We want a 13-inch long-range FPV quadcopter in the catalogue. The buyers are university labs, survey outfits and small workshops who fly their own gear a long way out and fix the aircraft themselves. It has to lift 2 kg of their equipment plus an eight-cell lithium pack (33.6 V full, about 1.8 kg, 6 mm bullet contacts). With all that on board I want total thrust of at least 3.5 times the all-up weight, in bursts of 10 seconds. Without the pack, keep it under 2.5 kg. With the propellers turning it must fit an 850 by 800 mm launch table. Figure on 2,000 a year.

Customers swap parts, so stick to the usual patterns: M3 on a 30.5 mm square for the boards, four M4 on a 30 mm circle for the motors, M2 mounts 20 mm apart for the camera, SMA for the video antenna. Video is analogue on 5.8 GHz and control is on 915 MHz. The pilot should be able to tilt the camera up by at least 25 degrees, and I don't want blades filling the picture.

They fly in dry weather, up to 35 °C. Arms get damaged and motors get cooked, so either one has to come off in the field with hand keys and no soldering, and without stripping the rest. Last thing: floppy arms upset the flight controller, so no arm should flex more than 6 mm at full throttle.

---

## What the load asks of each rotor

I plan on 2.0 kg for the aircraft, so with pack and payload it flies at 5.8 kg, or 57 N. The brief's 3.5 times that is 199 N, or 50 N a rotor. I set 62 N, which gives 248 N and 4.4 times the weight.

Two load cases follow:

- **Arm:** 62 N upward at the motor.
- **Load deck:** at full thrust each kilogram aboard is pushed up with 248 / 5.8 = 43 N, so the 3.8 kg of pack and payload press on the deck with about 160 N.

A loaded hover needs 14 N a rotor, under a quarter of full thrust.

## Where the four discs go

The discs are 330 mm across. I put the motors on a 570 mm diagonal, with arms at 40° to the cross axis. That is 767 × 696 mm over the discs, with gaps of 107 mm from side to side and 36 mm from front to rear. At this angle the table would allow a diagonal of (850 − 330) / cos 40° = 679 mm, but longer arms flex more.

Pack and payload ride on top. The underside stands only 1.65 mm off the ground on its bolt heads, so a load below would need legs.

Two woven nylon straps, 20 mm wide and 1 mm thick, run under the top plate and over the load, because a loose load could slip into a blade or fall on someone. They sit 110 mm apart, in notches that keep them from creeping along the plate under a load no wider than the plate. At 500 mm each goes round a load 90 mm wide and 120 mm high, with about 80 mm left to fold back through its buckle. An upward pull of 160 N on a load no wider than the plate puts about 40 N on each of the four strap sides, tightening aside. A 90 mm load overhangs the notches by 21 mm a side, so the straps leave the plate almost flat and hardly enter the notches. To hold it down on the 2 mm plate would take up to 40 × 21 / 2 = 420 N a side; once it has lifted 10 mm, 40 × 24 / 12 = 80 N is enough. So a wide load can lift and creep as the straps give. Before release the deck needs a cradle as wide as the load, with strap slots at its edges; it isn't in the model yet. The plate's edges must be broken before anodising, so that they don't cut the straps; the model still has them sharp. The model shows the straps closed on the bare plate, without their buckles and the length that goes round the load.

| Choice | Taken | Alternative | Why it loses |
|---|---|---|---|
| Arm angle | 40°: discs start 26° off the lens axis in plan | 45° | Discs start at 18° |
| | | 35° | Front and rear discs overlap by 3 mm |
| Frame | Four separate arms between two plates | One-piece X plate | One bent arm scraps the frame and strips the boards |
| Arm | 8 mm aluminium, 4.5 mm flex | 7 mm aluminium | 6.7 mm |
| | | 8 mm glass laminate, about 20 GPa | About 16 mm |
| Winding | 400 rpm/V | 350 rpm/V | At 11,000 rpm only 0.6 V is left to drive current |
| | | 450 rpm/V | Needs 64 A for the same torque: over a quarter more heat in leads and switches |

## Arms that come out on two bolts

Each arm is 17 × 8 mm and is held by M3 bolts at 38 and 61 mm from the centre. Taken as a cantilever from the outer bolt, it flexes 62 × 224³ / (3 × 71,000 × 725) = 4.5 mm. At that bolt's hole the stress is 13,900 N mm / 147 mm³ = 94 MPa, against about 480 MPa yield for 7075-T6.

Lift puts at most 62 × 224 / 23 + 62 = 670 N on a bolt, or 130 MPa, tightening aside. They run up into nuts clinched in the deck, so they undo from below with the boards in place. The arms' pointed roots sit in a notched centre key, which takes a crash that drives an arm inward.

Carbon laminate would be lighter. I choose aluminium because it is equally stiff in all directions, takes clinched nuts in the deck (softer 6061), and shows damage as a bend. The price is mass.

## A 30 mm bay for the electronics

The board screws end 26 mm above the deck, so 30 mm standoffs clear them by 4 mm. The top plate is 2 mm thick. With all 160 N in the middle of its longest bay, 115 mm, it bears about 225 MPa at a slotted section.

## Turning 62 N into amps

The propeller needs 1.35 N m at 11,000 rpm for 62 N, an estimate to prove on a thrust stand. The motor is a direct-drive outrunner with a 42 × 15 mm stator. At 400 rpm/V it gives 0.0239 N m/A:

- **Peak:** 58 A gives 1.38 N m, under 3% above the need.
- **Lasting:** 36 A gives 0.86 N m, or about 39 N a rotor.
- **Speed:** at 11,000 rpm the back-EMF is 27.5 V. With the pack sagged to 32 V, 4.5 V across 80 mΩ drives 56 A. That is 1.34 N m before motor losses, so the full 62 N isn't shown; the brief's 50 N needs only 1.35 × 50 / 62 = 1.09 N m.

Lift runs through metal: nut, shaft, retaining screw, washer and shim, lower bearing, motor base, four M4 screws, arm. An O-ring above the upper bearing only preloads the pair, with about 20 N. The bearings are 6 × 15 × 5 mm; 82 N is about an eighth of their static rating of some 0.67 kN.

## Getting 230 A to the motors

Full thrust draws about 230 A. The plug carries 250 A for 10 s and 150 A lasting; the leads are 8 AWG. Each motor has three 16 AWG leads, which carry 58 × √(2/3) = 47 A rms at peak, and a 60 A plug on its arm, so no soldering is needed in the field. A polycarbonate channel holds the leads down under the blades.

One four-channel speed controller loses about 40 W at rated torque. Its heat sink and upper face offer 160 cm² to the air; at 50 W/m²K that is a 50 K rise. The flight controller sits above on silicone grommets. Signal leads plug in, with different numbers of ways for camera, radio and video.

## Seeing and being heard

The camera pivots between two plates. A second screw on each side runs in a 30° arc slot whose ends are the stops. The plates are 0.1 mm taller than the standoffs at their shoulders, so the top plate clamps them. The video antenna leans back 30° and comes upright when the aircraft pitches 30° nose-down. The 915 MHz dipole clips across the tail, below the rotors.

## Pieces and processes at 2,000 a year

| Pieces | Material | Process | What it asks of the shape |
|---|---|---|---|
| Arms, key, bottom, top and camera plates | aluminium 7075-T6 | routed sheet | Rounded inside corners, reliefs in the tab slots |
| Middle plate | aluminium 6061-T6 | routed sheet | Soft enough for clinch nuts |
| Standoffs | aluminium 6061-T6 | turned | Tapped from both ends |
| Motor base; bell | aluminium 6061-T6; 7075-T6 | turned, milled | Bearing seats open to the ends |
| Flux ring | steel S355 | turned from tube | Plain bore |
| Shaft | stainless steel 420 | turned, hardened, ground | Plain journal and seat |
| Propellers, two hands | PA6-GF30 | moulded, bore reamed | Draft from a mid-height parting |
| Tail mount | TPU | moulded | Flat parting at deck level |
| Heat sink; arm brace | aluminium 6063-T6; PC | extruded, sawn; sink drilled | One constant section |
| Gap pad | silicone | die-cut | Flat |
| Two boards | FR4 | etched, assembled | 30.5 mm pattern |

Stators, magnets, bearings, camera, radios, antennas, connectors, straps and screws are bought.

## Building and mending it

1. Build and balance the motors.
2. Fit nuts, stack screws, standoffs and video transmitter to the middle plate.
3. Lay key and arms on the bottom plate, add the middle plate and bolt up.
4. Add motors, braces and arm connectors, then heat sink, boards, capacitors, receiver and battery lead.
5. Add the tail mount, camera bay, top plate, straps and video antenna.
6. Test without propellers, then fit them.

To change a motor, unplug it, peel off the brace and undo four M4 screws. To change an arm, move its motor and connector, undo two bolts and draw it outward.

## Check against the brief

| Target | Verdict |
|---|---|
| 2 kg payload, thrust 3.5 × weight for 10 s | 4.4 × calculated on a full pack, before motor losses; a part-used pack is to be worked out; to be tested |
| Under 2.5 kg without pack | 2.0 kg estimated; the straps add 0.02 kg, and the metal plates may add 0.3 kg; to be weighed with the cradle |
| 850 × 800 mm | Met: 767 × 696 mm |
| Arm flex 6 mm | 4.5 mm calculated, plus 4.5 × 23 / 224 = 0.5 mm from bending between the bolts; give in the clamp and centre plates to be worked out and tested |
| Camera tilt 25° | Met: 30° |
| Blades not filling the picture | Clear to 26° each side in plan; the usual FPV lenses, which see 45° or more each side, will see blades. At 45°, with the camera level, the discs keep to the outer 1 − tan 26° = 51% of the width. At the picture's edge they pass 36 mm above the lens, from 54 to 235 mm ahead, and span (36 / 54 − 36 / 235) / 1.5 = 34% of a 4:3 picture's height. That is under a fifth of the picture; wider lenses and the tilted camera are to be tested |
| Board, motor, camera, antenna and pack interfaces | Met: M3 on a 30.5 mm square, four M4 on a 30 mm circle, M2 mounts 20 mm apart, SMA, 6 mm bullets |
| 5.8 GHz video, 915 MHz control | Met by the bought modules, but the orders for camera and transmitter must still say analogue; range to be tested |
| Dry, 35 °C | Board about 85 °C at rated torque; to be tested. Windings not shown: a burst's 58² × 0.08 × 10 = 2,700 J, if it all arose in them and not partly in leads and switches, would warm their 48 g of copper alone by 2,700 / (48 × 0.385) = 146 K; what the core takes up must be worked out |
| Arm or motor off with hand keys | Met; the brace needs new adhesive film, and a new arm needs new tape under the connector |
| 2,000 a year | Processes suit it; not costed |

The trade-offs, and what stays open:

- There is no fuse, because a blown one would drop the aircraft. Pulling the plug is the only isolation. A short could start a fire, so the client must still be asked to accept this.
- Motors and boards are open for cooling air, so rain is out.
- The controller's copper at the 10 s peak rests on hand sums; its warming must be worked out from the board's layout.
- Front and rear discs pass only 36 mm apart.
- The pilot places and straps the load, which must stay between the left and right discs, 107 mm apart at the closest. A load that slips can hit a blade or fall on someone, so before release the straps must be pull-tested to hold 3.8 kg in hard turns: with 160 N, the load's push at full thrust, upward, lengthwise and sideways, and on a load 90 mm wide in its cradle too.
- Flight time depends on the pack's capacity, which the brief doesn't set.

design.py (build123d, millimetres) builds the pieces and their assembly, and ends with product, the parts list, where each made piece names the folder of its shop programs. Part 1 of 2:

FILE: design.py
"""13-inch long-range FPV quadcopter: X frame of routed plates, four 4215 outrunners, three-blade propellers. The nose points to -y."""

import math

from build123d import *


# ---- Layout
DIAGONAL = 570
MOTOR_R = DIAGONAL / 2
ARM_ANGLE = 40
ARM_ANGLES = (180 + ARM_ANGLE, -ARM_ANGLE, ARM_ANGLE, 180 - ARM_ANGLE)  # front left, front right, rear right, rear left, seen from the front
SPINS = (-1, 1, -1, 1)  # 1: anticlockwise from above
ROTOR_ANGLES = (90, 98.5, 84.5, 94.5)  # where each rotor's first blade points

# ---- Drives: the winding turns its propeller at full thrust on a full eight-cell pack, which sags to 32 V
KV, RATED_A, PEAK_A = 400, 36, 58  # at the peak, 27.5 V of back-EMF and 4.5 V in the 80 mOhm of two phases, leads and switches
FULL_VOLTS, FULL_RPM, THRUST = 33.6, 11000, 62
RATED_PACK_A = 121  # all four at their rated torque: 8,800 rpm at 84% of 29.6 V

# ---- Screws: head diameter, head height, key (ISO 7380; M2 ISO 4762)
HEADS = {2: (3.8, 2, 1.5), 3: (5.7, 1.65, 2), 4: (7.6, 2.2, 2.5)}
M2_HOLE, M3_HOLE, M4_HOLE = 2.2, 3.2, 4.2
PRESS_NUT_HOLE, PRESS_NUT_D, PRESS_NUT_H, PRESS_NUT_SHANK = 4.2, 6.3, 1.5, 0.9

# ---- Frame levels
BOTTOM_T, ARM_T, MIDDLE_T, TOP_T = 3, 8, 4, 2
STANDOFF_L = 30
NOSE_STANDOFF_L = ARM_T + MIDDLE_T + STANDOFF_L
Z_BOTTOM = HEADS[3][1]  # it stands on its bolt heads
Z_ARM = Z_BOTTOM + BOTTOM_T
Z_MIDDLE = Z_ARM + ARM_T
Z_DECK = Z_MIDDLE + MIDDLE_T
Z_TOP = Z_DECK + STANDOFF_L

# ---- Arms and centre
ARM_W, ARM_ROOT, ARM_SHOULDER, ARM_ROOT_R = 17, 24, 42, 3  # pointed root
ARM_BOLTS = (38, 61)  # along the arm
MOTOR_PAD = [(-21, ARM_W / 2, 8), (-12.5, 16.5, 5), (0, 12.5, 8), (13, 16.5, 5), (28, 4, 3)]  # from the motor's axis: along, across, radius
MOTOR_PCD, SHAFT_ACCESS = 30, 11  # 4 x M4 on a 30 mm circle
TIP_SLOT = (8, 5.5, 22)  # across, along, place beyond the motor's axis
KEY_W, KEY_L, KEY_PLAY, CENTRE_HOLE, HEAD_HOLE = 56, 60, 0.1, 12, 6.5
LOBE_END, LOBE_R, WAIST_X, WAIST_R = 71, 6, 29, 10
STACK_PITCH = 30.5  # standard M3 square of flight stacks
NOSE_POST, MID_POST, TAIL_POST = (20, -112), (21.5, 35), (15.5, 150)
NOSE_W, NOSE_Y, WEB_Y = 47, -116, 41
TAIL_Y, TAIL_NOTCH = 156, (10.3, 146)
NOSE_HOLE, NOSE_SLOT_Y, NOSE_WINDOW = (4, -86), -109, (18, 24, -58)

# ---- Top plate
TOP_NOTCH = [(14.5, 158, 4), (7, 141, 6)]
TOP_HALF = [(0, -102, 20), (19.5, -118, 4.5), (24.5, -114, 4.5), (24.5, -70, 40), (26, -40, 40), (26, 78, 20), (21, 108, 20), (20.5, 153, 4), *TOP_NOTCH]
CHEVRON_YS, CHEVRON_HALF, CHEVRON_DROP, CHEVRON_W = (123, 98, 73, 8, -4), 11, 6, 4
TOP_WINDOW = [(14, 21, 1.5), (14, 35.5, 1.5), (5.5, 38, 1.5), (7, 23, 1.5)]
STRAP_SLOT = (22.5, 14, -68)  # width, length, place

# ---- Load straps, round the top plate
LOAD_STRAP_W, LOAD_STRAP_T, LOAD_STRAP_X, LOAD_STRAP_YS = 20, 1, 24, (-50, 60)  # they lie in notches in the plate's edges, clear of its screws
LOAD_NOTCH = (8, 24, 1.5)  # across, along, corner

# ---- Standoffs
STANDOFF_D, NOSE_STANDOFF_D, NOSE_WAIST_D, NOSE_KNURL_L, NOSE_SLOPE = 6, 7, 5.5, 9.5, 2
STANDOFF_THREAD, STANDOFF_DRILLED, EDGE_BREAK = 8.5, 11, 0.3

# ---- Camera and its plates
CAMERA_Y, CAMERA_Z, CAMERA_W, CAMERA_FACE = -93, 25.5, 20, 22  # 20 mm between the mounting faces
CAMERA_BACK, CAMERA_FRONT, LENS_FRONT, LENS_D, GLASS_D = 5, -9, -19, 17.5, 9.5
TILT, LOCK_R = 30, 5.5  # arc slot
CAMERA_PLATE_T, CAMERA_SPACER_L, CAMERA_THREAD = 3, 2, 4
CAMERA_PLATE_X = CAMERA_W / 2 + CAMERA_SPACER_L
TAB_SLOT_L, TAB_R, TAB_PLAY = 17, 1.1, 0.1  # reliefs of TAB_R let the tabs seat in their slots; they have play on all four sides, which also lets the screws clamp the camera
PLATE_NIP = 0.1  # the shoulders are taller than the standoffs, so that the top plate clamps them

# ---- Motor, heights above the arm
BASE_D, BASE_T, FOOT_W, FOOT_H = 38, 7, 9, 3.5
BASE_NECK_D, VENT_R, VENT_W, VENT_ANGLE = 21, 14, 4.5, 26
BEARING_BORE, BEARING_D, BEARING_W = 6, 15, 5  # 696
BEARING_PRESS = 0.015  # N7 seats, which grip up to 100 C, and retaining compound for a hotter motor; the bearings have C3 clearance
JOURNAL_PLAY = 0.005  # the g5 journal slides, so that the O-ring preloads both bearings
BEARING_ZS, BASE_BORE, BASE_MOUTH = (6, 28), 13, 15.5
BASE_H = BEARING_ZS[1] + BEARING_W
STATOR_D, STATOR_H, STATOR_BORE, STATOR_Z, SLOTS, END_TURN = 42, 15, 19, 16, 12, 3.5
STATOR_FLAT = 0.5  # on the tube and in the stator's bore: it points the leads down the arm
BOND_GAP, AIR_GAP, POLES, MAGNET_ANGLE, MAGNET_H = 0.05, 0.3, 14, 21, 16
LEAD_OUT = (-17, 9.4)  # where the phase leads leave the winding: along the arm, height
SLEEVE_END, SLEEVE_WALL = (-47, 4.2), 0.4  # the heat-shrink round them: along the arm, height
BELL_D, RING_Z, RING_TOP = 49, 12.5, 35
RING_WALL = 2  # it carries the magnets' flux at about 1.6 T, under the steel's knee
RING_BORE, BELL_BORE = BELL_D - 2 * RING_WALL, STATOR_D + 2 * AIR_GAP
SPIGOT_Z, SPIGOT_PRESS, BELL_CEILING = 31.5, 0.08, 36.5
FINGER_W, FINGER_Z = 1.6, SPIGOT_Z - 2  # the spigot runs on as fingers that space the magnets
BELL_RIM_Z, BELL_CHAMFER, SEAT_Z, SEAT_D = 39, 0.8, 42, 18
SPOKES, SPOKE_W, WINDOW_RS, WINDOW_CORNER = 6, 4, (10.5, 21.3), 2.1
GRIP_GROOVES, GRIP_DEPTH = 12, 0.3  # they bite the propeller's hub
SHAFT_TIP, COLLAR_D, SHAFT_SEAT_D, SHAFT_PRESS = 65, 8.6, 7, 0.03
STUD_D, STUD_PLAY, STUD_THREAD, SHAFT_TAPPED, SHAFT_DRILLED = 6, 0.02, 12, 6.5, 9  # M6 for the propeller; M3 for the retaining screw
# Lift goes through metal: screw, washer and shim to the lower inner ring. The O-ring, between collar and upper inner ring, only preloads, with 20 N.
SHIM_T, RETAINER_T, ORING_CORD, ORING_SQUEEZE = 1, 0.8, 1.5, 0.3  # each motor's shim is picked, in steps of 0.1, for that squeeze
SHAFT_Z, COLLAR_Z = BEARING_ZS[0] - SHIM_T, BASE_H + ORING_CORD - ORING_SQUEEZE

# ---- Propeller: 13 inch, 7 inch pitch along the chord; 62 N and 1.35 N m at 11,000 rpm
HUB_D, HUB_H, HUB_BORE, DRAFT = 24, 13, STUD_D, 1  # the reamed H7 bore centres it on the stud
HUB_CORES, HUB_CORE_D, HUB_CORE_R, HUB_CORE_DEPTH = 6, 4.8, 7.4, 10.5
ROOT_R, HUB_BULGE = 1.2, 0.25  # the blades blend into a hub that is widest at the parting, for draft both ways
BLADES, CAMBER, EDGE_T = 3, 0.03, 0.9  # edges 0.9 thick
BLADE = [  # radius; leading edge across, height; trailing edge across, height; thickness
    (6, 7.4, 8.6, -7.8, 5.4, 5.4), (13, 8.8, 10.1, -8.8, 4.4, 5.1), (22, 11.2, 12.1, -10.4, 3, 4.3), (36, 13, 14.3, -13, 1.6, 3.5),
    (55, 13, 14, -15.5, 1.8, 3), (80, 12, 12.3, -13.8, 3, 2.6), (110, 10.8, 10.2, -11, 4.5, 2.1), (136, 9, 9, -8.5, 5.6, 1.8),
    (152, 7.2, 8.7, -6.8, 6.3, 1.5), (160, 5.8, 8.6, -5.5, 6.8, 1.4), (163.5, 4.3, 8.4, -4, 7.1, 1.3), (165, 2.5, 8.3, -2.2, 7.5, 1.2)]
NUT_FLANGE_D, NUT_FLANGE_T, NUT_HEX_H, NUT_H = 14, 1.2, 6, 8  # flanged M6 locknut; the stud stands two threads out of its nylon

# ---- Leads, braces and connectors on the arms
LEAD_D, LEAD_PITCH = 3, 3.1  # 16 AWG silicone
LEAD_OVER_NUT = 6.5  # their height above the deck where they arch over the outer arm bolt, which stands 1.5 out of its nut
BRACE_FROM, BRACE_L, BRACE_W, BRACE_H, BRACE_WALL, BRACE_R = 143, 75, 12.4, 7.5, 1.2, 2.5
PLUG_AT, PLUG_W, PLUG_H, PLUG_L, PLUG_COVER_L, PLUG_PITCH, TAPE_T = 95, 20.5, 9.5, 10.5, 13, 5.6, 2  # MR60

# ---- Board stack
ESC_W, ESC_L, ESC_T, ESC_TAB_W, ESC_TAB_Y, BOARD_R = 50, 62, 2, 35, 41, 2
PHASE_PAD_X, PHASE_PAD_YS, BATTERY_PAD, CAP_PAD_XS, CAP_PAD_Y = 22.5, (3.2, 9.6, 22.5), (6.5, 35), (11.7, 15.5), 39
FC_W, FC_T = 38, 1.6
SOCKET_H, SOCKET_INSET, SOCKET_FRONT, SIGNAL_PLUG_L = 1.46, 3.25, 2.6, 2  # JST SH: mouth above the board, middle from the board's edge, face from the middle, plug's grip
FC_LINK_X, FC_CAMERA_X, FC_VTX_X, FC_RECEIVER_X = -4.5, 6.5, 5.5, -5
GROMMET_HOLE, GROMMET_D, GROMMET_FLANGE, STACK_SPACER_L = 4, 6.5, 3, 4
Z_ESC = Z_DECK + PRESS_NUT_H + STACK_SPACER_L + GROMMET_FLANGE
Z_FC = Z_ESC + ESC_T + 2 * GROMMET_FLANGE
FINS, FIN_T, FIN_PITCH, FIN_R, SINK_L, SINK_BASE_T, SINK_HOLE, GAP_PAD_T = 16, 1, STACK_PITCH / 10, 0.4, 60, 1.2, 6.8, 2
SINK_W, SINK_H = (FINS - 1) * FIN_PITCH + FIN_T, Z_ESC - GAP_PAD_T - Z_DECK

# ---- Rear bay
CAP_D, CAP_L, CAP_X, CAP_Y, CAP_PITCH, PAD_T = 16, 25, 15.1, 46, 7.5, 1
TIE_X, TIE_Y, TIE_W, TIE_T, TIE_NOTCH, LEAD_PAD_W = 21.5, 58, 3.6, 1.2, (7, 1.6), 12  # it lies in a notch in each edge of the deck: width, corner
VTX_Y, VTX_W, VTX_H, VTX_SPACER_L, VTX_THREAD, VTX_WINDOW = 99, 36, 8, 3, 4, 20
RECEIVER, RECEIVER_AT = (12, 18, 4), (-8, 133)

# ---- Battery lead
BATTERY_LEAD_D = 6.3  # 8 AWG silicone
XT_PITCH, XT_PIN_D, XT_CUP_D = 11, 6, 7  # 6 mm bullet contacts
XT_W, XT_T, XT_L, XT_COVER_W, XT_COVER_L = 25, 11, 26, 22.5, 14.5
XT_AT, XT_LEAN = (2, 147.5, 87), 4
LEAD_X, LEAD_Z, LEAD_BEND_R = 3.25, 31.8, 19  # the leads run level between the capacitors and over the transmitter, then turn up

# ---- Tail mount, from the rear standoffs and the deck
SLEEVE_D, SLEEVE_H, WEB_H, RUBBER_GRIP, MOUNT_WALL = 10, STANDOFF_L, 18, 0.3, 2.2
GUARD_HALF, GUARD_LIP_T, GUARD_LIP_Y, GUARD_PLAY = [(17.5, -2, 0), (9, -11, 4)], 1.6, -3, 0.1
HOOD_W, HOOD_YS, HOOD_Z, ROOF_AT, ROOF_T = 18.8, (-2.4, 19.9), -6.5, (10, 14.5), 2.5
NUT_RIB, COAX_NOTCH = 2, (8, 6.5)  # two ribs under the roof keep the M2 nuts from turning
DIPOLE_AT, DIPOLE_BODY_D, DIPOLE_BODY_L, CLIP_MOUTH = (10, -2.5), 4, 24, 3

# ---- Antennas
ANTENNA_LEAN, SMA_D, SMA_PITCH, SMA_AF, SMA_BARREL = 30, 6.35, 25.4 / 36, 8, 9.5  # SMA, 1/4-36
SMA_FLANGE, SMA_HOLES, SMA_TAIL = (16, 5.7, 1.65), 12.2, (3.6, 7)  # two-hole flange socket; its crimp sleeve passes the roof
COUPLING_ZS, M2_NUT = (4.5, 12.5), (4, 1.6)
STEM_D, STEM_END, FEED_D, SOLDER_R = 4.2, 156.5, 3.4, 1.3
DISC_D, SMALL_DISC_D, DISC_T, CHOKE_T, DISC_ZS = 27.5, 15.5, 2.8, 1.6, (164, 177.5, 181)
DIPOLE_SPAN, DIPOLE_D, DIPOLE_CAP_D, DIPOLE_CAP_L = 190, 1.4, 3, 15

UP = (Align.CENTER, Align.CENTER, Align.MIN)
DOWN = (Align.CENTER, Align.CENTER, Align.MAX)


def polar(r, angle):
    return r * math.cos(math.radians(angle)), r * math.sin(math.radians(angle))


def on_arm(along, across, angle):
    """A point in plan, given along and across the arm that points to angle."""
    return tuple(Vector(along, across).rotate(Axis.Z, angle))[:2]


def both_sides(x, y):
    return [(-x, y), (x, y)]


def square(pitch, y=0):
    return [(sx * pitch / 2, y + sy * pitch / 2) for sy in (-1, 1) for sx in (-1, 1)]


ARM_BOLT_PLACES = [polar(r, a) for a in ARM_ANGLES for r in ARM_BOLTS]
STACK_PLACES, VTX_PLACES = square(STACK_PITCH), square(STACK_PITCH, VTX_Y)
NOSE_POSTS = both_sides(*NOSE_POST)
MID_POSTS = both_sides(MID_POST[0], -MID_POST[1]) + both_sides(*MID_POST)
DECK_POSTS = MID_POSTS + both_sides(*TAIL_POST)
SMA_SCREWS = [(0, -SMA_HOLES / 2), (0, SMA_HOLES / 2)]
MOTOR_HOLES = [polar(MOTOR_PCD / 2, 45 + 90 * k) for k in range(4)]


# ---------------------------------------------------------------- sketches

def outline(corners):
    """A polygon of (x, y, corner radius)."""
    points, ends = [Vector(x, y) for x, y, _ in corners], []
    with BuildSketch() as sketch:
        with BuildLine():
            for k, (corner, (_, _, radius)) in enumerate(zip(points, corners)):
                back, on = (points[k - 1] - corner).normalized(), (points[(k + 1) % len(points)] - corner).normalized()
                reach = radius / math.tan(math.radians(back.get_angle(on) / 2))
                ends.append((corner + back * reach, corner + on * reach))
                if radius:
                    TangentArc(*ends[-1], tangent=-back)
            for k in range(len(ends)):
                Line(ends[k - 1][1], ends[k][0])
        make_face()
    return sketch.sketch.face()


def symmetric(half):
    """The right half's corners, and their mirror images."""
    return half + [(-x, y, r) for x, y, r in reversed(half) if x]


def section(points):
    """Half the section of a round piece, as (radius, height)."""
    with BuildSketch(Plane.XZ) as sketch:
        with BuildLine():
            Polyline(*points, close=True)
        make_face()
    return sketch.sketch


def chevron(y):
    """A V-shaped slot that points to the nose."""
    with BuildSketch() as sketch:
        for side in (-1, 1):
            with Locations((side * CHEVRON_HALF / 2, y - CHEVRON_DROP / 2)):
                SlotCenterToCenter(math.hypot(CHEVRON_HALF, CHEVRON_DROP), CHEVRON_W, rotation=side * math.degrees(math.atan2(CHEVRON_DROP, CHEVRON_HALF)))
    return sketch.sketch


def between_spokes(inner, outer, spokes, width, corner):
    """The opening between two spokes."""
    with BuildSketch() as sketch:
        Circle(outer)
        Circle(inner, mode=Mode.SUBTRACT)
        with Locations((width / 2 / math.sin(math.pi / spokes), 0)):
            Polygon((0, 0), polar(2 * outer, -180 / spokes), polar(2 * outer, 180 / spokes), align=None, mode=Mode.INTERSECT)
        fillet(sketch.vertices(), corner)
    return sketch.sketch.face()


def tab_slots():
    with BuildSketch() as sketch:
        with Locations(*both_sides(CAMERA_PLATE_X + CAMERA_PLATE_T / 2, CAMERA_Y)):
            Rectangle(CAMERA_PLATE_T + 2 * TAB_PLAY, TAB_SLOT_L)
            with GridLocations(0, TAB_SLOT_L - 2 * TAB_R, 1, 2):
                SlotCenterToCenter(CAMERA_PLATE_T + 2 * TAB_PLAY, 2 * TAB_R)
    return sketch.sketch


def clamp_lobes():
    """The right side of both centre plates, from the front arm to the rear one."""
    waist_y = WAIST_X * math.tan(math.radians(ARM_ANGLE)) - ARM_W / 2 / math.cos(math.radians(ARM_ANGLE))
    rear = [(WAIST_X, waist_y, WAIST_R), (*on_arm(LOBE_END, -ARM_W / 2, ARM_ANGLE), LOBE_R), (*on_arm(LOBE_END, ARM_W / 2 - 1, ARM_ANGLE), LOBE_R)]
    return [(x, -y, r) for x, y, r in reversed(rear)] + rear


def arm_outline():
    half = [(ARM_SHOULDER, ARM_W / 2, 10)] + [(MOTOR_R + s, n, r) for s, n, r in MOTOR_PAD]
    return outline([(ARM_ROOT, 0, ARM_ROOT_R)] + [(s, -n, r) for s, n, r in half] + half[::-1])


# ---------------------------------------------------------------- frame

def make_arm():
    with BuildPart() as arm:
        with BuildSketch():
            add(arm_outline())
            with Locations(*[(r, 0) for r in ARM_BOLTS]):
                Circle(M3_HOLE / 2, mode=Mode.SUBTRACT)
            with Locations((MOTOR_R, 0)):
                Circle(SHAFT_ACCESS / 2, mode=Mode.SUBTRACT)
                with Locations(*MOTOR_HOLES):
                    Circle(M4_HOLE / 2, mode=Mode.SUBTRACT)
                with Locations((TIP_SLOT[2], 0)):
                    SlotOverall(*TIP_SLOT[:2], rotation=90, mode=Mode.SUBTRACT)
        extrude(amount=ARM_T)
    return arm.part


def make_centre_key():
    """The four arm roots lie in its notches, and bear there in a crash."""
    root = offset(arm_outline(), KEY_PLAY)
    with BuildPart() as key:
        with BuildSketch() as sketch:
            Rectangle(KEY_W, KEY_L)
            for angle in ARM_ANGLES:
                add(root, rotation=angle, mode=Mode.SUBTRACT)
            fillet([v for v in sketch.vertices() if abs(v.X) > KEY_W / 2 - 0.01 or abs(v.Y) > KEY_L / 2 - 0.01], 1.5)
            Circle(CENTRE_HOLE / 2, mode=Mode.SUBTRACT)
            with Locations(*STACK_PLACES):
                Circle(HEAD_HOLE / 2, mode=Mode.SUBTRACT)
        extrude(amount=ARM_T)
    return key.part


def make_bottom_plate():
    """Lower clamp of the arms, and floor of the camera bay."""
    shape = outline(symmetric([(0, NOSE_Y - 3, 80), (NOSE_W / 2, NOSE_Y, 4), (NOSE_W / 2, -WEB_Y + 3, 9), *clamp_lobes(), (NOSE_W / 2, WEB_Y - 3, 20)]))
    slots = tab_slots()
    with BuildPart() as plate:
        with BuildSketch():
            add(shape)
            add(slots, mode=Mode.SUBTRACT)
            with Locations((0, NOSE_SLOT_Y)):
                SlotOverall(2 * CHEVRON_HALF, CHEVRON_W, mode=Mode.SUBTRACT)
            with Locations((0, NOSE_HOLE[1])):
                Circle(NOSE_HOLE[0] / 2, mode=Mode.SUBTRACT)
            with Locations((0, NOSE_WINDOW[2])):
                RectangleRounded(*NOSE_WINDOW[:2], 4, mode=Mode.SUBTRACT)
            Circle(CENTRE_HOLE / 2, mode=Mode.SUBTRACT)
            with Locations(*ARM_BOLT_PLACES, *NOSE_POSTS):
                Circle(M3_HOLE / 2, mode=Mode.SUBTRACT)
            with Locations(*STACK_PLACES, *MID_POSTS):  # a key reaches the screws under the middle plate
                Circle(M3_HOLE / 2, mode=Mode.SUBTRACT)
        extrude(amount=BOTTOM_T)
    return plate.part


def make_middle_plate():
    """Upper clamp of the arms, and deck of the rear bay."""
    tail_x = TAIL_POST[0] + SLEEVE_D / 2
    shape = outline(symmetric([(NOSE_W / 2, -WEB_Y, 20), *clamp_lobes(), (NOSE_W / 2, WEB_Y, 9), (tail_x, TAIL_Y, 4), (TAIL_NOTCH[0], TAIL_Y, 3), (*TAIL_NOTCH, 2)]))
    with BuildPart() as plate:
        with BuildSketch():
            add(shape)
            Circle(CENTRE_HOLE / 2, mode=Mode.SUBTRACT)
            with Locations(*ARM_BOLT_PLACES, *STACK_PLACES):
                Circle(PRESS_NUT_HOLE / 2, mode=Mode.SUBTRACT)
            with Locations(*DECK_POSTS):
                Circle(M3_HOLE / 2, mode=Mode.SUBTRACT)
            with Locations(*VTX_PLACES):
                Circle(M2_HOLE / 2, mode=Mode.SUBTRACT)
            with Locations((0, VTX_Y)):
                RectangleRounded(VTX_WINDOW, VTX_WINDOW, 4, mode=Mode.SUBTRACT)
            with Locations(*both_sides(TIE_X + TIE_NOTCH[0] / 2, TIE_Y)):
                RectangleRounded(TIE_NOTCH[0], *TIE_NOTCH, mode=Mode.SUBTRACT)
        extrude(amount=MIDDLE_T)
    return plate.part


def make_top_plate():
    shape = outline(symmetric(TOP_HALF))
    windows = [outline([(sx * x, sy * y, r) for x, y, r in TOP_WINDOW]) for sx in (-1, 1) for sy in (-1, 1)]
    cuts = [tab_slots(), *windows, *[chevron(y) for y in CHEVRON_YS]]
    with BuildPart() as plate:
        with BuildSketch():
            add(shape)
            for cut in cuts:
                add(cut, mode=Mode.SUBTRACT)
            with Locations((0, STRAP_SLOT[2])):
                RectangleRounded(*STRAP_SLOT[:2], 2, mode=Mode.SUBTRACT)
            with Locations(*[place for y in LOAD_STRAP_YS for place in both_sides(LOAD_STRAP_X + LOAD_NOTCH[0] / 2, y)]):
                RectangleRounded(*LOAD_NOTCH, mode=Mode.SUBTRACT)
            with Locations(*NOSE_POSTS, *DECK_POSTS):
                Circle(M3_HOLE / 2, mode=Mode.SUBTRACT)
        extrude(amount=TOP_T)
    return plate.part


def make_camera_plate():
    """Flat, with the origin on the camera's pivot: x toward the tail, y up."""
    foot, head, tab = Z_ARM - CAMERA_Z - PLATE_NIP / 2, Z_TOP - CAMERA_Z + PLATE_NIP / 2, TAB_SLOT_L / 2 - TAB_PLAY
    shape = outline(symmetric([(tab, Z_BOTTOM - CAMERA_Z, 0.5), (tab, foot, 0), (15, foot, 1), (12, 0, 30), (15, head, 1), (tab, head, 0), (tab, Z_TOP + TOP_T - CAMERA_Z, 0.5)]))
    with BuildPart() as plate:
        with BuildSketch():
            add(shape)
            with Locations(*both_sides(tab + TAB_R, foot), *both_sides(tab + TAB_R, head)):
                Circle(TAB_R, mode=Mode.SUBTRACT)
            Circle(M2_HOLE / 2, mode=Mode.SUBTRACT)
            with BuildLine(mode=Mode.PRIVATE) as track:
                CenterArc((0, 0), LOCK_R, 180, -TILT)
            SlotArc(track.wire(), M2_HOLE, mode=Mode.SUBTRACT)
            with Locations((0, -13), (0, 13)):
                SlotOverall(16, 7, mode=Mode.SUBTRACT)
        extrude(amount=CAMERA_PLATE_T)
    return plate.part


def tapped_ends(length):
    """The M3 hole in each end of a standoff."""
    hole = [(0, 0), (1.5, 0), (1.5, STANDOFF_THREAD), (1.25, STANDOFF_THREAD), (1.25, STANDOFF_DRILLED), (0, STANDOFF_DRILLED + 0.75)]
    return [section(hole), section([(r, length - z) for r, z in hole])]


def make_standoff():
    with BuildPart() as post:
        Cylinder(STANDOFF_D / 2, STANDOFF_L, align=UP)
        chamfer(post.edges().filter_by(GeomType.CIRCLE), EDGE_BREAK)
        for hole in tapped_ends(STANDOFF_L):
            revolve(hole, Axis.Z, mode=Mode.SUBTRACT)
    return post.part


def make_nose_standoff():
    """Waisted, with knurled ends."""
    r, waist = NOSE_STANDOFF_D / 2, NOSE_WAIST_D / 2
    half = [(0, 0), (r - EDGE_BREAK, 0), (r, EDGE_BREAK), (r, NOSE_KNURL_L), (waist, NOSE_KNURL_L + NOSE_SLOPE)]
    with BuildPart() as post:
        revolve(section(half + [(x, NOSE_STANDOFF_L - z) for x, z in reversed(half)]), Axis.Z)
        for hole in tapped_ends(NOSE_STANDOFF_L):
            revolve(hole, Axis.Z, mode=Mode.SUBTRACT)
    return post.part


def brace_section():
    """Open toward the arm."""
    x, inside = BRACE_W / 2, BRACE_W / 2 - BRACE_WALL
    return outline([(x, 0, 0), (x, BRACE_H, BRACE_R), (-x, BRACE_H, BRACE_R), (-x, 0, 0), (-inside, 0, 0),
                    (-inside, BRACE_H - BRACE_WALL, BRACE_R - BRACE_WALL), (inside, BRACE_H - BRACE_WALL, BRACE_R - BRACE_WALL), (inside, 0, 0)])


def make_arm_brace():
    """A raised channel along the arm; it shields the three motor leads from the blades."""
    shape = brace_section()
    with BuildPart() as brace:
        with BuildSketch(Plane.YZ):
            add(shape)
        extrude(amount=BRACE_L)
    return brace.part


def roof_plane(depth=0):
    """The tail mount's roof, square to the video antenna."""
    return Plane((0, *ROOF_AT), x_dir=(1, 0, 0), z_dir=Vector(0, 0, 1).rotate(Axis.X, -ANTENNA_LEAN)).offset(-depth)


def hood(wall):
    """The tail mount's hood, widest at the parting on the deck's level; with a wall, the room in it."""
    with BuildPart() as part:
        with BuildSketch() as plan:
            with Locations((0, sum(HOOD_YS) / 2)):
                RectangleRounded(HOOD_W - 2 * wall, HOOD_YS[1] - HOOD_YS[0] - 2 * wall, 3.4 - wall)
        extrude(amount=SLEEVE_H, taper=DRAFT)
        extrude(plan.sketch, amount=HOOD_Z, taper=-DRAFT if wall else DRAFT)
        split(bisect_by=roof_plane(ROOF_T if wall else 0), keep=Keep.BOTTOM)
        if wall:
            with BuildSketch(roof_plane(ROOF_T)):
                with Locations(*both_sides((M2_NUT[0] + NUT_RIB) / 2, 0)):
                    Rectangle(NUT_RIB, 2 * HOOD_W)
            extrude(amount=-NUT_RIB, mode=Mode.SUBTRACT)
    return part.part


def lead_guard():
    """In plan: a bar from sleeve to sleeve under the top plate, and the lip on it that lines the plate's notch."""
    (ear_x, ear_y, _), (x, y, r) = TOP_NOTCH
    notch = outline(symmetric([(ear_x, ear_y - TAIL_POST[1], 0), (x, y - TAIL_POST[1], r)]))
    way, edge = offset(notch, -GUARD_PLAY - GUARD_LIP_T), offset(notch, -GUARD_PLAY)
    return outline(symmetric(GUARD_HALF)) - way, split(edge - way, Plane.XZ.offset(-GUARD_LIP_Y))


def tail_mount_body():
    shell, (bar, lip) = hood(0), lead_guard()
    with BuildPart() as body:
        with BuildSketch():
            with Locations(*both_sides(TAIL_POST[0], 0)):
                Circle(SLEEVE_D / 2)
        extrude(amount=SLEEVE_H, taper=DRAFT / 2)
        with BuildSketch():
            Rectangle(2 * TAIL_POST[0], MOUNT_WALL + 0.6)
        extrude(amount=WEB_H, taper=DRAFT)
        for shape, height in ((bar, -MOUNT_WALL), (lip, TOP_T)):
            with BuildSketch(Plane.XY.offset(SLEEVE_H)):
                add(shape)
            extrude(amount=height)
        add(shell)
    return body.part


def make_tail_mount():
    """Its sleeves grip the rear standoffs; the roof takes the SMA socket, the skirt clips the dipole, and the guard keeps the battery leads off the top plate's edge."""
    body, room = tail_mount_body(), hood(MOUNT_WALL)
    with BuildPart() as mount:
        add(body)
        add(room, mode=Mode.SUBTRACT)
        with BuildSketch():
            with Locations(*both_sides(TAIL_POST[0], 0)):
                Circle((STANDOFF_D - RUBBER_GRIP) / 2)
            for place, d in (((0, 0), SMA_TAIL[0] + 0.2), *[(screw, M2_HOLE) for screw in SMA_SCREWS]):  # upright slots pass them on the slant
                with Locations((0, roof_plane(ROOF_T / 2).from_local_coords(place).Y)):
                    SlotCenterToCenter(ROOF_T * math.sin(math.radians(ANTENNA_LEAN)), d, rotation=90)
        extrude(amount=SLEEVE_H, mode=Mode.SUBTRACT)
        with BuildSketch(Plane.XZ.offset(-2)):
            with Locations((0, HOOD_Z)):
                Trapezoid(COAX_NOTCH[0], COAX_NOTCH[1] - HOOD_Z, 87, align=(Align.CENTER, Align.MIN))
        extrude(amount=6, mode=Mode.SUBTRACT)
        with BuildSketch(Plane.YZ):
            with Locations(DIPOLE_AT):
                Circle((DIPOLE_BODY_D - RUBBER_GRIP) / 2)
                Trapezoid(CLIP_MOUTH + 1.4, DIPOLE_AT[1] - HOOD_Z, 75, align=(Align.CENTER, Align.MAX))
        extrude(amount=HOOD_W / 2 + 0.5, both=True, mode=Mode.SUBTRACT)
    return mount.part


# ---------------------------------------------------------------- motor

def base_relief():
    """The room between two feet of the motor base."""
    root = FOOT_W / 2 * math.sqrt(2)
    reach = BASE_D / 2 + 3.5
    return outline([(BASE_NECK_D / 2, root - BASE_NECK_D / 2, 3), (reach, root - reach, 0), (reach, reach - root, 0), (BASE_NECK_D / 2, BASE_NECK_D / 2 - root, 3)])


def base_vent():
    with BuildSketch() as sketch:
        with BuildLine(mode=Mode.PRIVATE) as track:
            CenterArc((0, 0), VENT_R, -VENT_ANGLE / 2, VENT_ANGLE)
        SlotArc(track.wire(), VENT_W)
    return sketch.sketch.face()


def make_motor_base():
    """Four feet under a ring, and the tube that carries the stator and both bearings."""
    c, seat, post = EDGE_BREAK, (BEARING_D - BEARING_PRESS) / 2, (STATOR_BORE - BOND_GAP) / 2
    low, high = BEARING_ZS
    shape = section([(BASE_MOUTH / 2 + c, 0), (BASE_D / 2 - c, 0), (BASE_D / 2, c), (BASE_D / 2, BASE_T - c), (BASE_D / 2 - c, BASE_T), (BASE_NECK_D / 2, BASE_T),
                     (BASE_NECK_D / 2, STATOR_Z), (post, STATOR_Z), (post, BASE_H - c), (post - c, BASE_H), (seat + c, BASE_H), (seat, BASE_H - c), (seat, high),
                     (BASE_BORE / 2, high), (BASE_BORE / 2, low + BEARING_W), (seat, low + BEARING_W), (seat, low - 0.5), (BASE_MOUTH / 2, low - 1), (BASE_MOUTH / 2, c)])
    relief, vent = base_relief(), base_vent()
    with BuildPart() as base:
        revolve(shape, Axis.Z)
        for cut, depth in ((relief, FOOT_H), (vent, BASE_T)):
            with BuildSketch():
                with PolarLocations(0, 4):
                    add(cut)
            extrude(amount=depth, mode=Mode.SUBTRACT)
        with Locations(*MOTOR_HOLES):
            Cylinder(2, BASE_T, align=UP, mode=Mode.SUBTRACT)  # M4
        with Locations((STATOR_FLAT - post, 0, STATOR_Z)):
            Box(2 * STATOR_FLAT, STATOR_BORE, BASE_H, align=(Align.MAX, Align.CENTER, Align.MIN), mode=Mode.SUBTRACT)
    return base.part


def bell_window():
    return between_spokes(*WINDOW_RS, SPOKES, SPOKE_W, WINDOW_CORNER)


def magnet_notch(inset=0):
    """The corners of the wedge between two fingers."""
    half = math.pi / POLES
    apex, reach = (FINGER_W / 2 + inset) / math.sin(half), BELL_D / 2 + 2
    return [(apex, 0), (reach, (apex - reach) * math.tan(half)), (reach, (reach - apex) * math.tan(half))]


def make_bell():
    c, r, bore, spigot = EDGE_BREAK, BELL_D / 2, SHAFT_SEAT_D / 2, (RING_BORE + SPIGOT_PRESS) / 2
    shape = section([(bore, BELL_CEILING + c), (bore + c, BELL_CEILING), (BELL_BORE / 2, BELL_CEILING), (BELL_BORE / 2, FINGER_Z), (spigot - c, FINGER_Z), (spigot, FINGER_Z + c),
                     (spigot, RING_TOP), (r, RING_TOP), (r, BELL_RIM_Z - BELL_CHAMFER), (r - BELL_CHAMFER, BELL_RIM_Z), (SEAT_D / 2 + 1, SEAT_Z - 1), (SEAT_D / 2, SEAT_Z), (bore, SEAT_Z)])
    window = bell_window()
    with BuildPart() as bell:
        revolve(shape, Axis.Z)
        with BuildSketch(Plane.XY.offset(BELL_CEILING)):
            with PolarLocations(0, SPOKES):
                add(window)
        extrude(amount=SEAT_Z - BELL_CEILING, mode=Mode.SUBTRACT)
        with BuildSketch(Plane.XY.offset(FINGER_Z)):
            with PolarLocations(0, POLES):
                Polygon(*magnet_notch(), align=None)
        extrude(amount=SPIGOT_Z - FINGER_Z, mode=Mode.SUBTRACT)
        for k in range(GRIP_GROOVES // 2):
            with BuildSketch(Plane.YZ.rotated((0, 0, 360 / GRIP_GROOVES * k))):
                Polygon((0, SEAT_Z - GRIP_DEPTH), (1, SEAT_Z - GRIP_DEPTH + 1), (-1, SEAT_Z - GRIP_DEPTH + 1), align=None)
            extrude(amount=SEAT_D / 2 + 1, both=True, mode=Mode.SUBTRACT)
    return bell.part


def make_flux_ring():
    c, r, bore = EDGE_BREAK, BELL_D / 2, RING_BORE / 2
    with BuildPart() as ring:
        revolve(section([(bore, RING_Z), (r - c, RING_Z), (r, RING_Z + c), (r, RING_TOP - c), (r - c, RING_TOP), (bore + c, RING_TOP), (bore, RING_TOP - c)]), Axis.Z)
    return ring.part


def make_shaft():
    """Journal, collar, press seat for the bell, and the M6 propeller stud."""
    c, journal, seat, stud = EDGE_BREAK, (BEARING_BORE - JOURNAL_PLAY) / 2, (SHAFT_SEAT_D + SHAFT_PRESS) / 2, (STUD_D - STUD_PLAY) / 2
    shape = section([(0, SHAFT_Z + SHAFT_DRILLED + 0.75), (1.25, SHAFT_Z + SHAFT_DRILLED), (1.25, SHAFT_Z + SHAFT_TAPPED), (1.5, SHAFT_Z + SHAFT_TAPPED), (1.5, SHAFT_Z),
                     (journal - c, SHAFT_Z), (journal, SHAFT_Z + c), (journal, COLLAR_Z), (COLLAR_D / 2, COLLAR_Z), (COLLAR_D / 2, BELL_CEILING), (seat, BELL_CEILING),
                     (seat, SEAT_Z - 1), (stud, SEAT_Z - 0.2), (stud, SHAFT_TIP - 0.7), (stud - 0.7, SHAFT_TIP), (0, SHAFT_TIP)])
    with BuildPart() as shaft:
        revolve(shape, Axis.Z)
    return shaft.part


def make_stator_core():
    with BuildPart() as core:
        with BuildSketch(Plane.XY.offset(STATOR_Z)):
            Circle(STATOR_D / 2)
            Circle(STATOR_D / 2 - 1.4, mode=Mode.SUBTRACT)
            with PolarLocations(STATOR_D / 2, SLOTS, start_angle=180 / SLOTS):
                Rectangle(4, 2, mode=Mode.SUBTRACT)
            with PolarLocations(STATOR_D / 2 - 5.5, SLOTS):
                Rectangle(9.5, 3.4)
            Circle(STATOR_BORE / 2 + 2.5)
            Circle(STATOR_BORE / 2, mode=Mode.SUBTRACT)
            with Locations((STATOR_FLAT - STATOR_BORE / 2, 0)):
                Rectangle(2 * STATOR_FLAT, 7, align=(Align.MAX, Align.CENTER))
        extrude(amount=STATOR_H)
    return core.part


def make_stator_winding():
    """A coil on each tooth, their links, and the lead-out."""
    with BuildPart() as winding:
        for k in range(SLOTS):
            with BuildSketch(Plane.YZ.rotated((0, 0, 360 / SLOTS * k)).offset(12.8)):
                with Locations((0, STATOR_Z + STATOR_H / 2)):
                    RectangleRounded(6.6, STATOR_H + 2 * END_TURN, 3)
                    Rectangle(3.4, STATOR_H, mode=Mode.SUBTRACT)
            extrude(amount=6.4)
        with BuildSketch(Plane.XY.offset(STATOR_Z - END_TURN - 0.5)):
            Circle(15.5)
            Circle(13.5, mode=Mode.SUBTRACT)
        extrude(amount=1.5)
        with Locations((LEAD_OUT[0] + 2.5, 0, LEAD_OUT[1] + 0.6)):
            Box(5, 3 * LEAD_PITCH + 0.6, 4.8)
    return winding.part


def make_lead_sleeve():
    """Heat-shrink over the three phase leads, from the winding down to the arm."""
    with BuildPart() as sleeve:
        for wall, mode in ((SLEEVE_WALL, Mode.ADD), (0, Mode.SUBTRACT)):
            for along, height in (LEAD_OUT, SLEEVE_END):
                with BuildSketch(Plane.YZ.offset(along)):
                    with Locations((0, height)):
                        SlotCenterToCenter(2 * LEAD_PITCH, LEAD_PITCH + 0.1 + 2 * wall)
            loft(mode=mode)
    return sleeve.part


def make_magnet():
    inner, outer = STATOR_D / 2 + AIR_GAP, RING_BORE / 2 - BOND_GAP
    with BuildPart() as magnet:
        revolve(section([(inner, SPIGOT_Z - MAGNET_H), (outer, SPIGOT_Z - MAGNET_H), (outer, SPIGOT_Z), (inner, SPIGOT_Z)]), Axis.Z, MAGNET_ANGLE)
    return magnet.part


# ---------------------------------------------------------------- propellers

def blade_lines(row):
    """Points of the upper and the lower side at one radius, from the leading edge to the trailing edge."""
    r, y0, z0, y1, z1, thick = row
    chord = math.hypot(y1 - y0, z1 - z0)
    upper, lower = [], []
    for u in (0, 0.04, 0.12, 0.3, 0.5, 0.75, 1):
        middle = z0 + (z1 - z0) * u + 4 * CAMBER * chord * u * (1 - u)
        half = (EDGE_T + (thick * chord / (y0 - y1) - EDGE_T) * 2.6 * math.sqrt(u) * (1 - u)) / 2
        upper.append(Vector(r, y0 + (y1 - y0) * u, middle + half))
        lower.append(Vector(r, y0 + (y1 - y0) * u, middle - half))
    return upper, lower


def blade_section(row):
    upper, lower = blade_lines(row)
    with BuildLine() as line:
        Spline(*upper)
        Line(upper[-1], lower[-1])
        Spline(*lower[::-1])
        Line(lower[0], upper[0])
    return Face(line.wire())


def make_propeller_ccw():
    """It lifts when it turns anticlockwise, seen from above. At full thrust its roots bear 40 MPa, and the moist nylon breaks at 100."""
    # After reaming it is balanced to G6.3 by scraping the heavy blade's underside; the scrape is left out
    r, sections = HUB_D / 2, [blade_section(row) for row in BLADE]
    with BuildPart() as blade:
        loft(sections)
    with BuildPart() as prop:
        with BuildSketch(Plane.XZ.rotated((0, 0, 180))):
            with BuildLine():
                rim = ThreePointArc((r - HUB_BULGE, 0), (r, HUB_H / 2), (r - HUB_BULGE, HUB_H))
                Polyline(rim @ 1, (0, HUB_H), (0, 0), rim @ 0)
            make_face()
        revolve(axis=Axis.Z)
        with PolarLocations(0, BLADES):
            add(blade.part)
        roots = [edge for edge in prop.edges().filter_by(GeomType.BSPLINE) if math.hypot((edge @ 0.5).X, (edge @ 0.5).Y) < r + 0.1]
        fillet([edge for edge in roots if edge.length > 2 * EDGE_T], ROOT_R)
        Cylinder(HUB_BORE / 2, HUB_H, align=UP, mode=Mode.SUBTRACT)
        with BuildSketch():
            with PolarLocations(HUB_CORE_R, HUB_CORES, start_angle=180 / HUB_CORES):  # a rib stands behind each blade
                Circle(HUB_CORE_D / 2)
        extrude(amount=HUB_CORE_DEPTH, taper=DRAFT, mode=Mode.SUBTRACT)
    return prop.part


def make_propeller_cw():
    other_hand = make_propeller_ccw()
    with BuildPart() as prop:
        mirror(other_hand, Plane.XZ)
    return prop.part


# ---------------------------------------------------------------- boards

def esc_outline():
    x, y, tab = ESC_W / 2, ESC_L / 2, ESC_TAB_W / 2
    rear = [(x, y), (tab, y), (tab, ESC_TAB_Y)]
    return outline(symmetric([(u, -v, BOARD_R) for u, v in reversed(rear)] + [(u, v, BOARD_R) for u, v in rear]))


def fc_outline():
    return outline(symmetric([(FC_W / 2, -FC_W / 2, BOARD_R), (FC_W / 2, FC_W / 2, BOARD_R)]))


def stack_plate(shape, thickness, hole=GROMMET_HOLE):
    with BuildPart() as plate:
        with BuildSketch():
            add(shape)
            with Locations(*STACK_PLACES):
                Circle(hole / 2, mode=Mode.SUBTRACT)
        extrude(amount=thickness)
    return plate.part


def make_speed_controller():
    return stack_plate(esc_outline(), ESC_T)


def make_flight_controller():
    return stack_plate(fc_outline(), FC_T)


def sink_section():
    """A base on fins that stand on the deck."""
    root, corners = SINK_H - SINK_BASE_T, []
    for k in range(FINS):
        x = k * FIN_PITCH - SINK_W / 2
        corners += [(x, root if k else SINK_H, FIN_R), (x, 0, FIN_R), (x + FIN_T, 0, FIN_R), (x + FIN_T, root if k < FINS - 1 else SINK_H, FIN_R)]
    return outline(corners)


def make_heat_sink():
    """Under the speed controller, with its fins along the draught from the nose. The lower grommets locate it, and the stack nuts draw the board onto it."""
    shape = sink_section()
    with BuildPart() as sink:
        with BuildSketch(Plane.XZ):
            add(shape)
        extrude(amount=SINK_L / 2, both=True)
        with Locations(*STACK_PLACES):
            Cylinder(SINK_HOLE / 2, SINK_H, align=UP, mode=Mode.SUBTRACT)
    return sink.part


def gap_pad_corners():
    return symmetric([(SINK_W / 2, -SINK_L / 2, BOARD_R), (SINK_W / 2, SINK_L / 2, BOARD_R)])


def make_gap_pad():
    """It insulates, and beds the low-side MOSFETs, the shunts and the board between them on the heat sink."""
    return stack_plate(outline(gap_pad_corners()), GAP_PAD_T, SINK_HOLE)


# ---------------------------------------------------------------- bought parts

def make_ring(bore, d, h):
    """Washers, shims, spacers and bearing rings."""
    with BuildPart() as ring:
        Cylinder(d / 2, h, align=UP)
        Cylinder(bore / 2, h, align=UP, mode=Mode.SUBTRACT)
    return ring.part


def make_screw(d, length):
    """Button head from M3, socket cap for M2."""
    head, h, key = HEADS[d]
    with BuildPart() as screw:
        with BuildSketch(Plane.XZ):
            with BuildLine():
                Polyline((0.2 * head, h), (0, h), (0, -length), (0.38 * d, -length), (d / 2, 0.12 * d - length), (d / 2, 0), (head / 2, 0), (head / 2, 0.15 * h))
                if d > 2:
                    RadiusArc((head / 2, 0.15 * h), (0.2 * head, h), -0.6 * head)
                else:
                    Polyline((head / 2, 0.15 * h), (head / 2, h), (0.2 * head, h))
            make_face()
        revolve(axis=Axis.Z)
        with BuildSketch(Plane.XY.offset(h)):
            RegularPolygon(key / 2, 6, major_radius=False)
        extrude(amount=-0.6 * h, mode=Mode.SUBTRACT)
    return screw.part


def make_nut(d, flats, h, insert=0):
    """A hexagon nut; insert is the height of its nylon collar."""
    with BuildPart() as nut:
        with BuildSketch():
            RegularPolygon(flats / 2, 6, major_radius=False)
        extrude(amount=h)
        revolve(section([(0, 0), (flats / 2, 0), (0.6 * flats, 0.06 * flats), (0.6 * flats, h - 0.06 * flats), (flats / 2, h), (0, h)]), Axis.Z, mode=Mode.INTERSECT)
        if insert:
            with Locations((0, 0, h)):
                Cone(0.47 * flats, 0.4 * flats, insert, align=UP)
        Cylinder(d / 2, h + insert, align=UP, mode=Mode.SUBTRACT)
    return nut.part


def make_propeller_nut():
    hexagon = make_nut(STUD_D, 10, NUT_HEX_H, NUT_H - NUT_HEX_H)
    with BuildPart() as nut:
        add(hexagon)
        revolve(section([(STUD_D / 2, 0), (NUT_FLANGE_D / 2, 0), (NUT_FLANGE_D / 2, NUT_FLANGE_T), (STUD_D / 2, 2.2 * NUT_FLANGE_T)]), Axis.Z)
    return nut.part


def make_press_nut():
    with BuildPart() as nut:
        Cylinder(PRESS_NUT_D / 2, PRESS_NUT_H, align=UP)
        Cylinder(PRESS_NUT_HOLE / 2, PRESS_NUT_SHANK, align=DOWN)
        Cylinder(1.5, 4 * PRESS_NUT_H, mode=Mode.SUBTRACT)
    return nut.part


def make_o_ring():
    with BuildPart() as ring:
        Torus((BEARING_BORE + ORING_CORD) / 2, ORING_CORD / 2)
    return ring.part


def make_grommet(board):
    """Its waist lies in the board's hole, from z = 0."""
    r, waist, f = GROMMET_D / 2, GROMMET_HOLE / 2, GROMMET_FLANGE
    with BuildPart() as grommet:
        revolve(section([(1.55, -f), (r - 0.7, -f), (r, 1 - f), (r, 0), (waist, 0), (waist, board), (r, board), (r, board + f - 1), (r - 0.7, board + f), (1.55, board + f)]), Axis.Z)
    return grommet.part


def make_pad(w, length, t):
    with BuildPart() as pad:
        Box(w, length, t, align=UP)
    return pad.part


def make_motor_connector(male):
    """Half of an MR60 pair, from the mating face along +x; the solder cups stand out behind."""
    pins = [(k * PLUG_PITCH, 0) for k in (-1, 0, 1)]
    with BuildPart() as half:
        with BuildSketch(Plane.YZ):
            RectangleRounded(PLUG_W, PLUG_H, 3.2)
        extrude(amount=PLUG_L)
        with BuildSketch(Plane.YZ.offset(PLUG_L)):
            with Locations(*pins):
                Circle(2.1)
        extrude(amount=4)
        with BuildSketch(Plane.YZ):
            with Locations(*pins):
                Circle(1.75)
        extrude(amount=-7 if male else 7.5, mode=Mode.ADD if male else Mode.SUBTRACT)
    return half.part


def make_connector_cover():
    with BuildPart() as cover:
        with BuildSketch(Plane.YZ):
            RectangleRounded(PLUG_W, PLUG_H, 3.2)
            with GridLocations(PLUG_PITCH, 0, 3, 1):
                Circle(2.1, mode=Mode.SUBTRACT)
        extrude(amount=PLUG_COVER_L)
        chamfer(cover.faces().sort_by(Axis.X)[-1].outer_wire().edges(), 0.6)
    return cover.part


def make_battery_plug():
    """Male: two pins in a keyed shroud. Its solder cups point down from z = 0."""
    x, y = XT_W / 2, XT_T / 2
    keyed = lambda wall: outline([(x - wall, wall - y, 1), (x - wall, y - wall, 1), (wall - x, y - wall, 4 - wall), (wall - x, wall - y, 4 - wall)])
    shell, room = keyed(0), keyed(1.1)
    with BuildPart() as plug:
        extrude(shell, XT_L)
        with BuildSketch(Plane.XY.offset(XT_L)):
            add(room)
        extrude(amount=-13, mode=Mode.SUBTRACT)
        with Locations(*both_sides(XT_PITCH / 2, 0)):
            Cylinder(XT_PIN_D / 2, XT_L - 2, align=UP)
            Cylinder(XT_CUP_D / 2, 5, align=DOWN)
        with Locations(*[(u, side * y, 4) for side in (-1, 1) for u in (-7, 7)]):
            Box(2.5, 2, 2, mode=Mode.SUBTRACT)  # the cover's catches
        with Locations(*[(0, side * y, z) for side in (-1, 1) for z in (2.5, 5, 8.5)]):
            Box(15, 1, 1.1, mode=Mode.SUBTRACT)
    return plug.part


def make_battery_plug_cover():
    with BuildPart() as cover:
        with BuildSketch():
            RectangleRounded(XT_COVER_W + 2, XT_T, 2)
        with BuildSketch(Plane.XY.offset(-XT_COVER_L)):
            RectangleRounded(XT_COVER_W - 1, XT_T - 1, 2)
        loft()
        with Locations(*both_sides(XT_PITCH / 2, 0)):
            Cylinder(XT_CUP_D / 2, XT_COVER_L, align=DOWN, mode=Mode.SUBTRACT)
        with Locations(*[(0, side * XT_T / 2, z) for side in (-1, 1) for z in (-5, -8.5)]):
            Box(12, 1.8, 1.5, mode=Mode.SUBTRACT)
    return cover.part


def make_signal_plug(ways):
    """JST SH, 1 mm pitch. The origin lies on the socket's face, and the wires leave toward +y."""
    with BuildPart() as plug:
        with Locations((0, 0, 0.15)):
            Box(ways + 2, SIGNAL_PLUG_L, 2.8, align=(Align.CENTER, Align.MIN, Align.CENTER))
        Box(ways + 0.55, 1.4, 1.35, align=(Align.CENTER, Align.MAX, Align.CENTER))
        with BuildSketch(Plane.XZ.offset(-SIGNAL_PLUG_L)):
            with GridLocations(1, 0, ways, 1):
                Circle(0.46)
        extrude(amount=0.5, mode=Mode.SUBTRACT)
    return plug.part


def make_capacitor():
    with BuildPart() as can:
        Cylinder(CAP_D / 2, CAP_L, align=UP)
        fillet(can.edges().filter_by(GeomType.CIRCLE), 0.8)
    return can.part

def make_cable_tie():
    """Round the deck and both capacitors; between them it draws the battery leads onto their pad. The origin is on the deck."""
    top, widest = LEAD_Z + BATTERY_LEAD_D / 2 - Z_DECK + 0.05, CAP_X + CAP_D / 2 + 0.1
    inner = outline(symmetric([(TIE_X, -MIDDLE_T, 0), (TIE_X, 0, 0), (widest, CAP_D / 2, 0), (widest, PAD_T + CAP_D - 0.6, CAP_D / 2), (LEAD_X + 0.5, top, 0)]))
    outer = offset(inner, TIE_T)
    with BuildPart() as tie:
        with BuildSketch(Plane.XZ):
            add(outer)
            add(inner, mode=Mode.SUBTRACT)
        extrude(amount=TIE_W / 2, both=True)
        with Locations((0, 0, top)):
            Box(6.4, 6.2, 4.6, align=UP)
    return tie.part


def make_load_strap():
    """Closed on the bare top plate; the buckle and the length that goes round pack and payload are left out. The origin is in the middle of the plate's thickness."""
    with BuildPart() as strap:
        Box(2 * (LOAD_STRAP_X + LOAD_STRAP_T), LOAD_STRAP_W, TOP_T + 2 * LOAD_STRAP_T)
        fillet(strap.edges().filter_by(Axis.Y), LOAD_STRAP_T)
        Box(2 * LOAD_STRAP_X, LOAD_STRAP_W, TOP_T, mode=Mode.SUBTRACT)
    return strap.part


def make_camera():
    """The origin is its pivot; it looks toward -y."""
    with BuildPart() as camera:
        with BuildSketch(Plane.XZ.offset(-CAMERA_BACK)):
            RectangleRounded(CAMERA_FACE, CAMERA_FACE, 2.5)
        extrude(amount=CAMERA_BACK - CAMERA_FRONT)
        chamfer(camera.faces().sort_by(Axis.Y)[0].edges(), 1.5)
        with Locations(*[(side * CAMERA_FACE / 2, 0, 0) for side in (-1, 1)]):
            Box(CAMERA_FACE - CAMERA_W, 30, 9, mode=Mode.SUBTRACT)
        with BuildSketch(Plane.XZ.offset(-CAMERA_FRONT)):
            Circle(7)
            with PolarLocations(8.5, 4, start_angle=45):
                SlotOverall(7, 3)
        extrude(amount=2)
        with BuildSketch(Plane.XZ.offset(-CAMERA_FRONT)):
            Circle(7)
        extrude(amount=5)
        with BuildSketch(Plane.XZ.offset(5 - CAMERA_FRONT)):
            Circle(LENS_D / 2)
        extrude(amount=CAMERA_FRONT - 5 - LENS_FRONT)
        chamfer(camera.faces().sort_by(Axis.Y)[0].edges(), 0.7)
        with BuildSketch(Plane.XZ.offset(-LENS_FRONT)):
            Circle(GLASS_D / 2 + 1.5)
        extrude(amount=-1.5, taper=45, mode=Mode.SUBTRACT)
        for side in (-1, 1):
            with BuildSketch(Plane.YZ.offset(side * CAMERA_W / 2)):
                with Locations((0, 0), (-LOCK_R, 0)):
                    Circle(1)
            extrude(amount=-side * CAMERA_THREAD, mode=Mode.SUBTRACT)
    return camera.part


def make_camera_glass():
    with BuildPart() as glass:
        with BuildSketch(Plane.XY):
            with BuildLine():
                Polyline((0, LENS_FRONT + 0.3), (0, LENS_FRONT + 1.5), (GLASS_D / 2, LENS_FRONT + 1.5))
                TangentArc((0, LENS_FRONT + 0.3), (GLASS_D / 2, LENS_FRONT + 1.5), tangent=(1, 0))
            make_face()
        revolve(axis=Axis.Y)
    return glass.part


def make_video_transmitter():
    """A board in a finned case, tapped M2 from below."""
    with BuildPart() as case:
        with BuildSketch():
            RectangleRounded(VTX_W, VTX_W, 3)
        extrude(amount=VTX_H)
        with Locations((0, 0, VTX_H)):
            with GridLocations(3, 0, 8, 1):
                Box(1.6, VTX_W, 2.5, align=DOWN, mode=Mode.SUBTRACT)
        with Locations(*STACK_PLACES):
            Cylinder(1, VTX_THREAD, align=UP, mode=Mode.SUBTRACT)
    return case.part


def make_receiver():
    with BuildPart() as sleeve:
        Box(*RECEIVER, align=UP)
        fillet(sleeve.edges().filter_by(Axis.Y), 1.2)
    return sleeve.part


def make_dipole():
    with BuildPart() as dipole:
        along_x = dict(rotation=(0, 90, 0))
        Cylinder(DIPOLE_D / 2, DIPOLE_SPAN - DIPOLE_CAP_L, **along_x)
        Cylinder(DIPOLE_BODY_D / 2, DIPOLE_BODY_L, **along_x)
        with Locations(*both_sides((DIPOLE_SPAN - DIPOLE_CAP_L) / 2, 0)):
            Cylinder(DIPOLE_CAP_D / 2, DIPOLE_CAP_L, **along_x)
        ends = dipole.edges().filter_by(GeomType.CIRCLE).sort_by(Axis.X)
        fillet([ends[0], ends[-1]], 1)
    return dipole.part


def make_sma_socket():
    """Its flange lies on the roof, along the slope; z = 0 is the top of the roof."""
    with BuildPart() as socket:
        with BuildSketch():
            SlotOverall(*SMA_FLANGE[:2], rotation=90)
            Circle(SMA_AF / 2)
            with Locations(*SMA_SCREWS):
                Circle(M2_HOLE / 2, mode=Mode.SUBTRACT)
        extrude(amount=SMA_FLANGE[2])
        Cylinder(SMA_D / 2, SMA_BARREL, align=UP)
        Cylinder(SMA_TAIL[0] / 2, SMA_TAIL[1], align=DOWN)
    return socket.part


def make_antenna_nut():
    with BuildPart() as nut:
        with BuildSketch(Plane.XY.offset(COUPLING_ZS[0])):
            RegularPolygon(SMA_AF / 2, 6, major_radius=False)
        extrude(amount=COUPLING_ZS[1] - COUPLING_ZS[0])
        Cylinder(SMA_D / 2, SMA_BARREL, align=UP, mode=Mode.SUBTRACT)
    return nut.part


def make_antenna_stem():
    z = COUPLING_ZS[1]
    with BuildPart() as stem:
        revolve(section([(0, z), (3, z), (3, z + 10), (STEM_D / 2, z + 14), (STEM_D / 2, STEM_END), (0, STEM_END)]), Axis.Z)
    return stem.part


def make_antenna_feed():
    with BuildPart() as feed:
        with Locations((0, 0, STEM_END)):
            Cylinder(FEED_D / 2, DISC_ZS[-1] + DISC_T - STEM_END, align=UP)
        with Locations(*[(0, 0, z) for z in DISC_ZS[:2]]):
            Cone(FEED_D / 2, FEED_D / 2 + SOLDER_R, SOLDER_R, align=DOWN)  # solder under the discs
    return feed.part


if __name__ == "__main__":
    FLIP = Rot(180, 0, 0)
    ARMS = [Rot(0, 0, a) for a in ARM_ANGLES]
    STATORS = [arm * Pos(MOTOR_R, 0, Z_MIDDLE) for arm in ARMS]
    ROTORS = [Pos(*polar(MOTOR_R, a), Z_MIDDLE) * Rot(0, 0, turn) for a, turn in zip(ARM_ANGLES, ROTOR_ANGLES)]
    Z_PLUG = Z_MIDDLE + TAPE_T + PLUG_H / 2
    CONNECTORS = [arm * Pos(PLUG_AT, 0, Z_PLUG) for arm in ARMS]
    CAMERA = Pos(0, CAMERA_Y, CAMERA_Z)
    CAMERA_SIDES = [CAMERA * Pos(side * CAMERA_W / 2, y, 0) * Rot(0, side * 90, 0) for side in (-1, 1) for y in (0, -LOCK_R)]
    TAIL = Pos(0, TAIL_POST[1], Z_DECK)
    ANTENNA = TAIL * roof_plane().location
    XT = Pos(*XT_AT) * Rot(0, XT_LEAN, 0) * Pos(0, 0, XT_COVER_L)
    Z_CAP = Z_DECK + PAD_T + CAP_D / 2
    Z_VTX = Z_DECK + VTX_SPACER_L

    def socket(x, edge, z):
        """The face of a signal socket at a board's edge, with +y pointing out."""
        return Pos(x, edge, z + SOCKET_H) * Rot(0, 0, 180 * (edge < 0)) * Pos(0, SOCKET_FRONT - SOCKET_INSET, 0)

    LINKS = [socket(FC_LINK_X, -ESC_TAB_Y, Z_ESC + ESC_T), socket(FC_LINK_X, -FC_W / 2, Z_FC + FC_T)]
    CAMERA_SOCKET = socket(FC_CAMERA_X, -FC_W / 2, Z_FC + FC_T)
    VTX_SOCKET, RECEIVER_SOCKET = (socket(x, FC_W / 2, Z_FC + FC_T) for x in (FC_VTX_X, FC_RECEIVER_X))

    def each(places, piece):
        return [place * piece for place in places]

    def level(points, z, turn=Rot()):
        return [Pos(x, y, z) * turn for x, y in points]

    def within(frames, *places):
        return [frame * place for frame in frames for place in places]

    assembly = Compound(children=[
        Pos(0, 0, Z_BOTTOM) * make_bottom_plate(),  # Bottom plate-1
        Pos(0, 0, Z_ARM) * make_centre_key(),  # Centre key-1
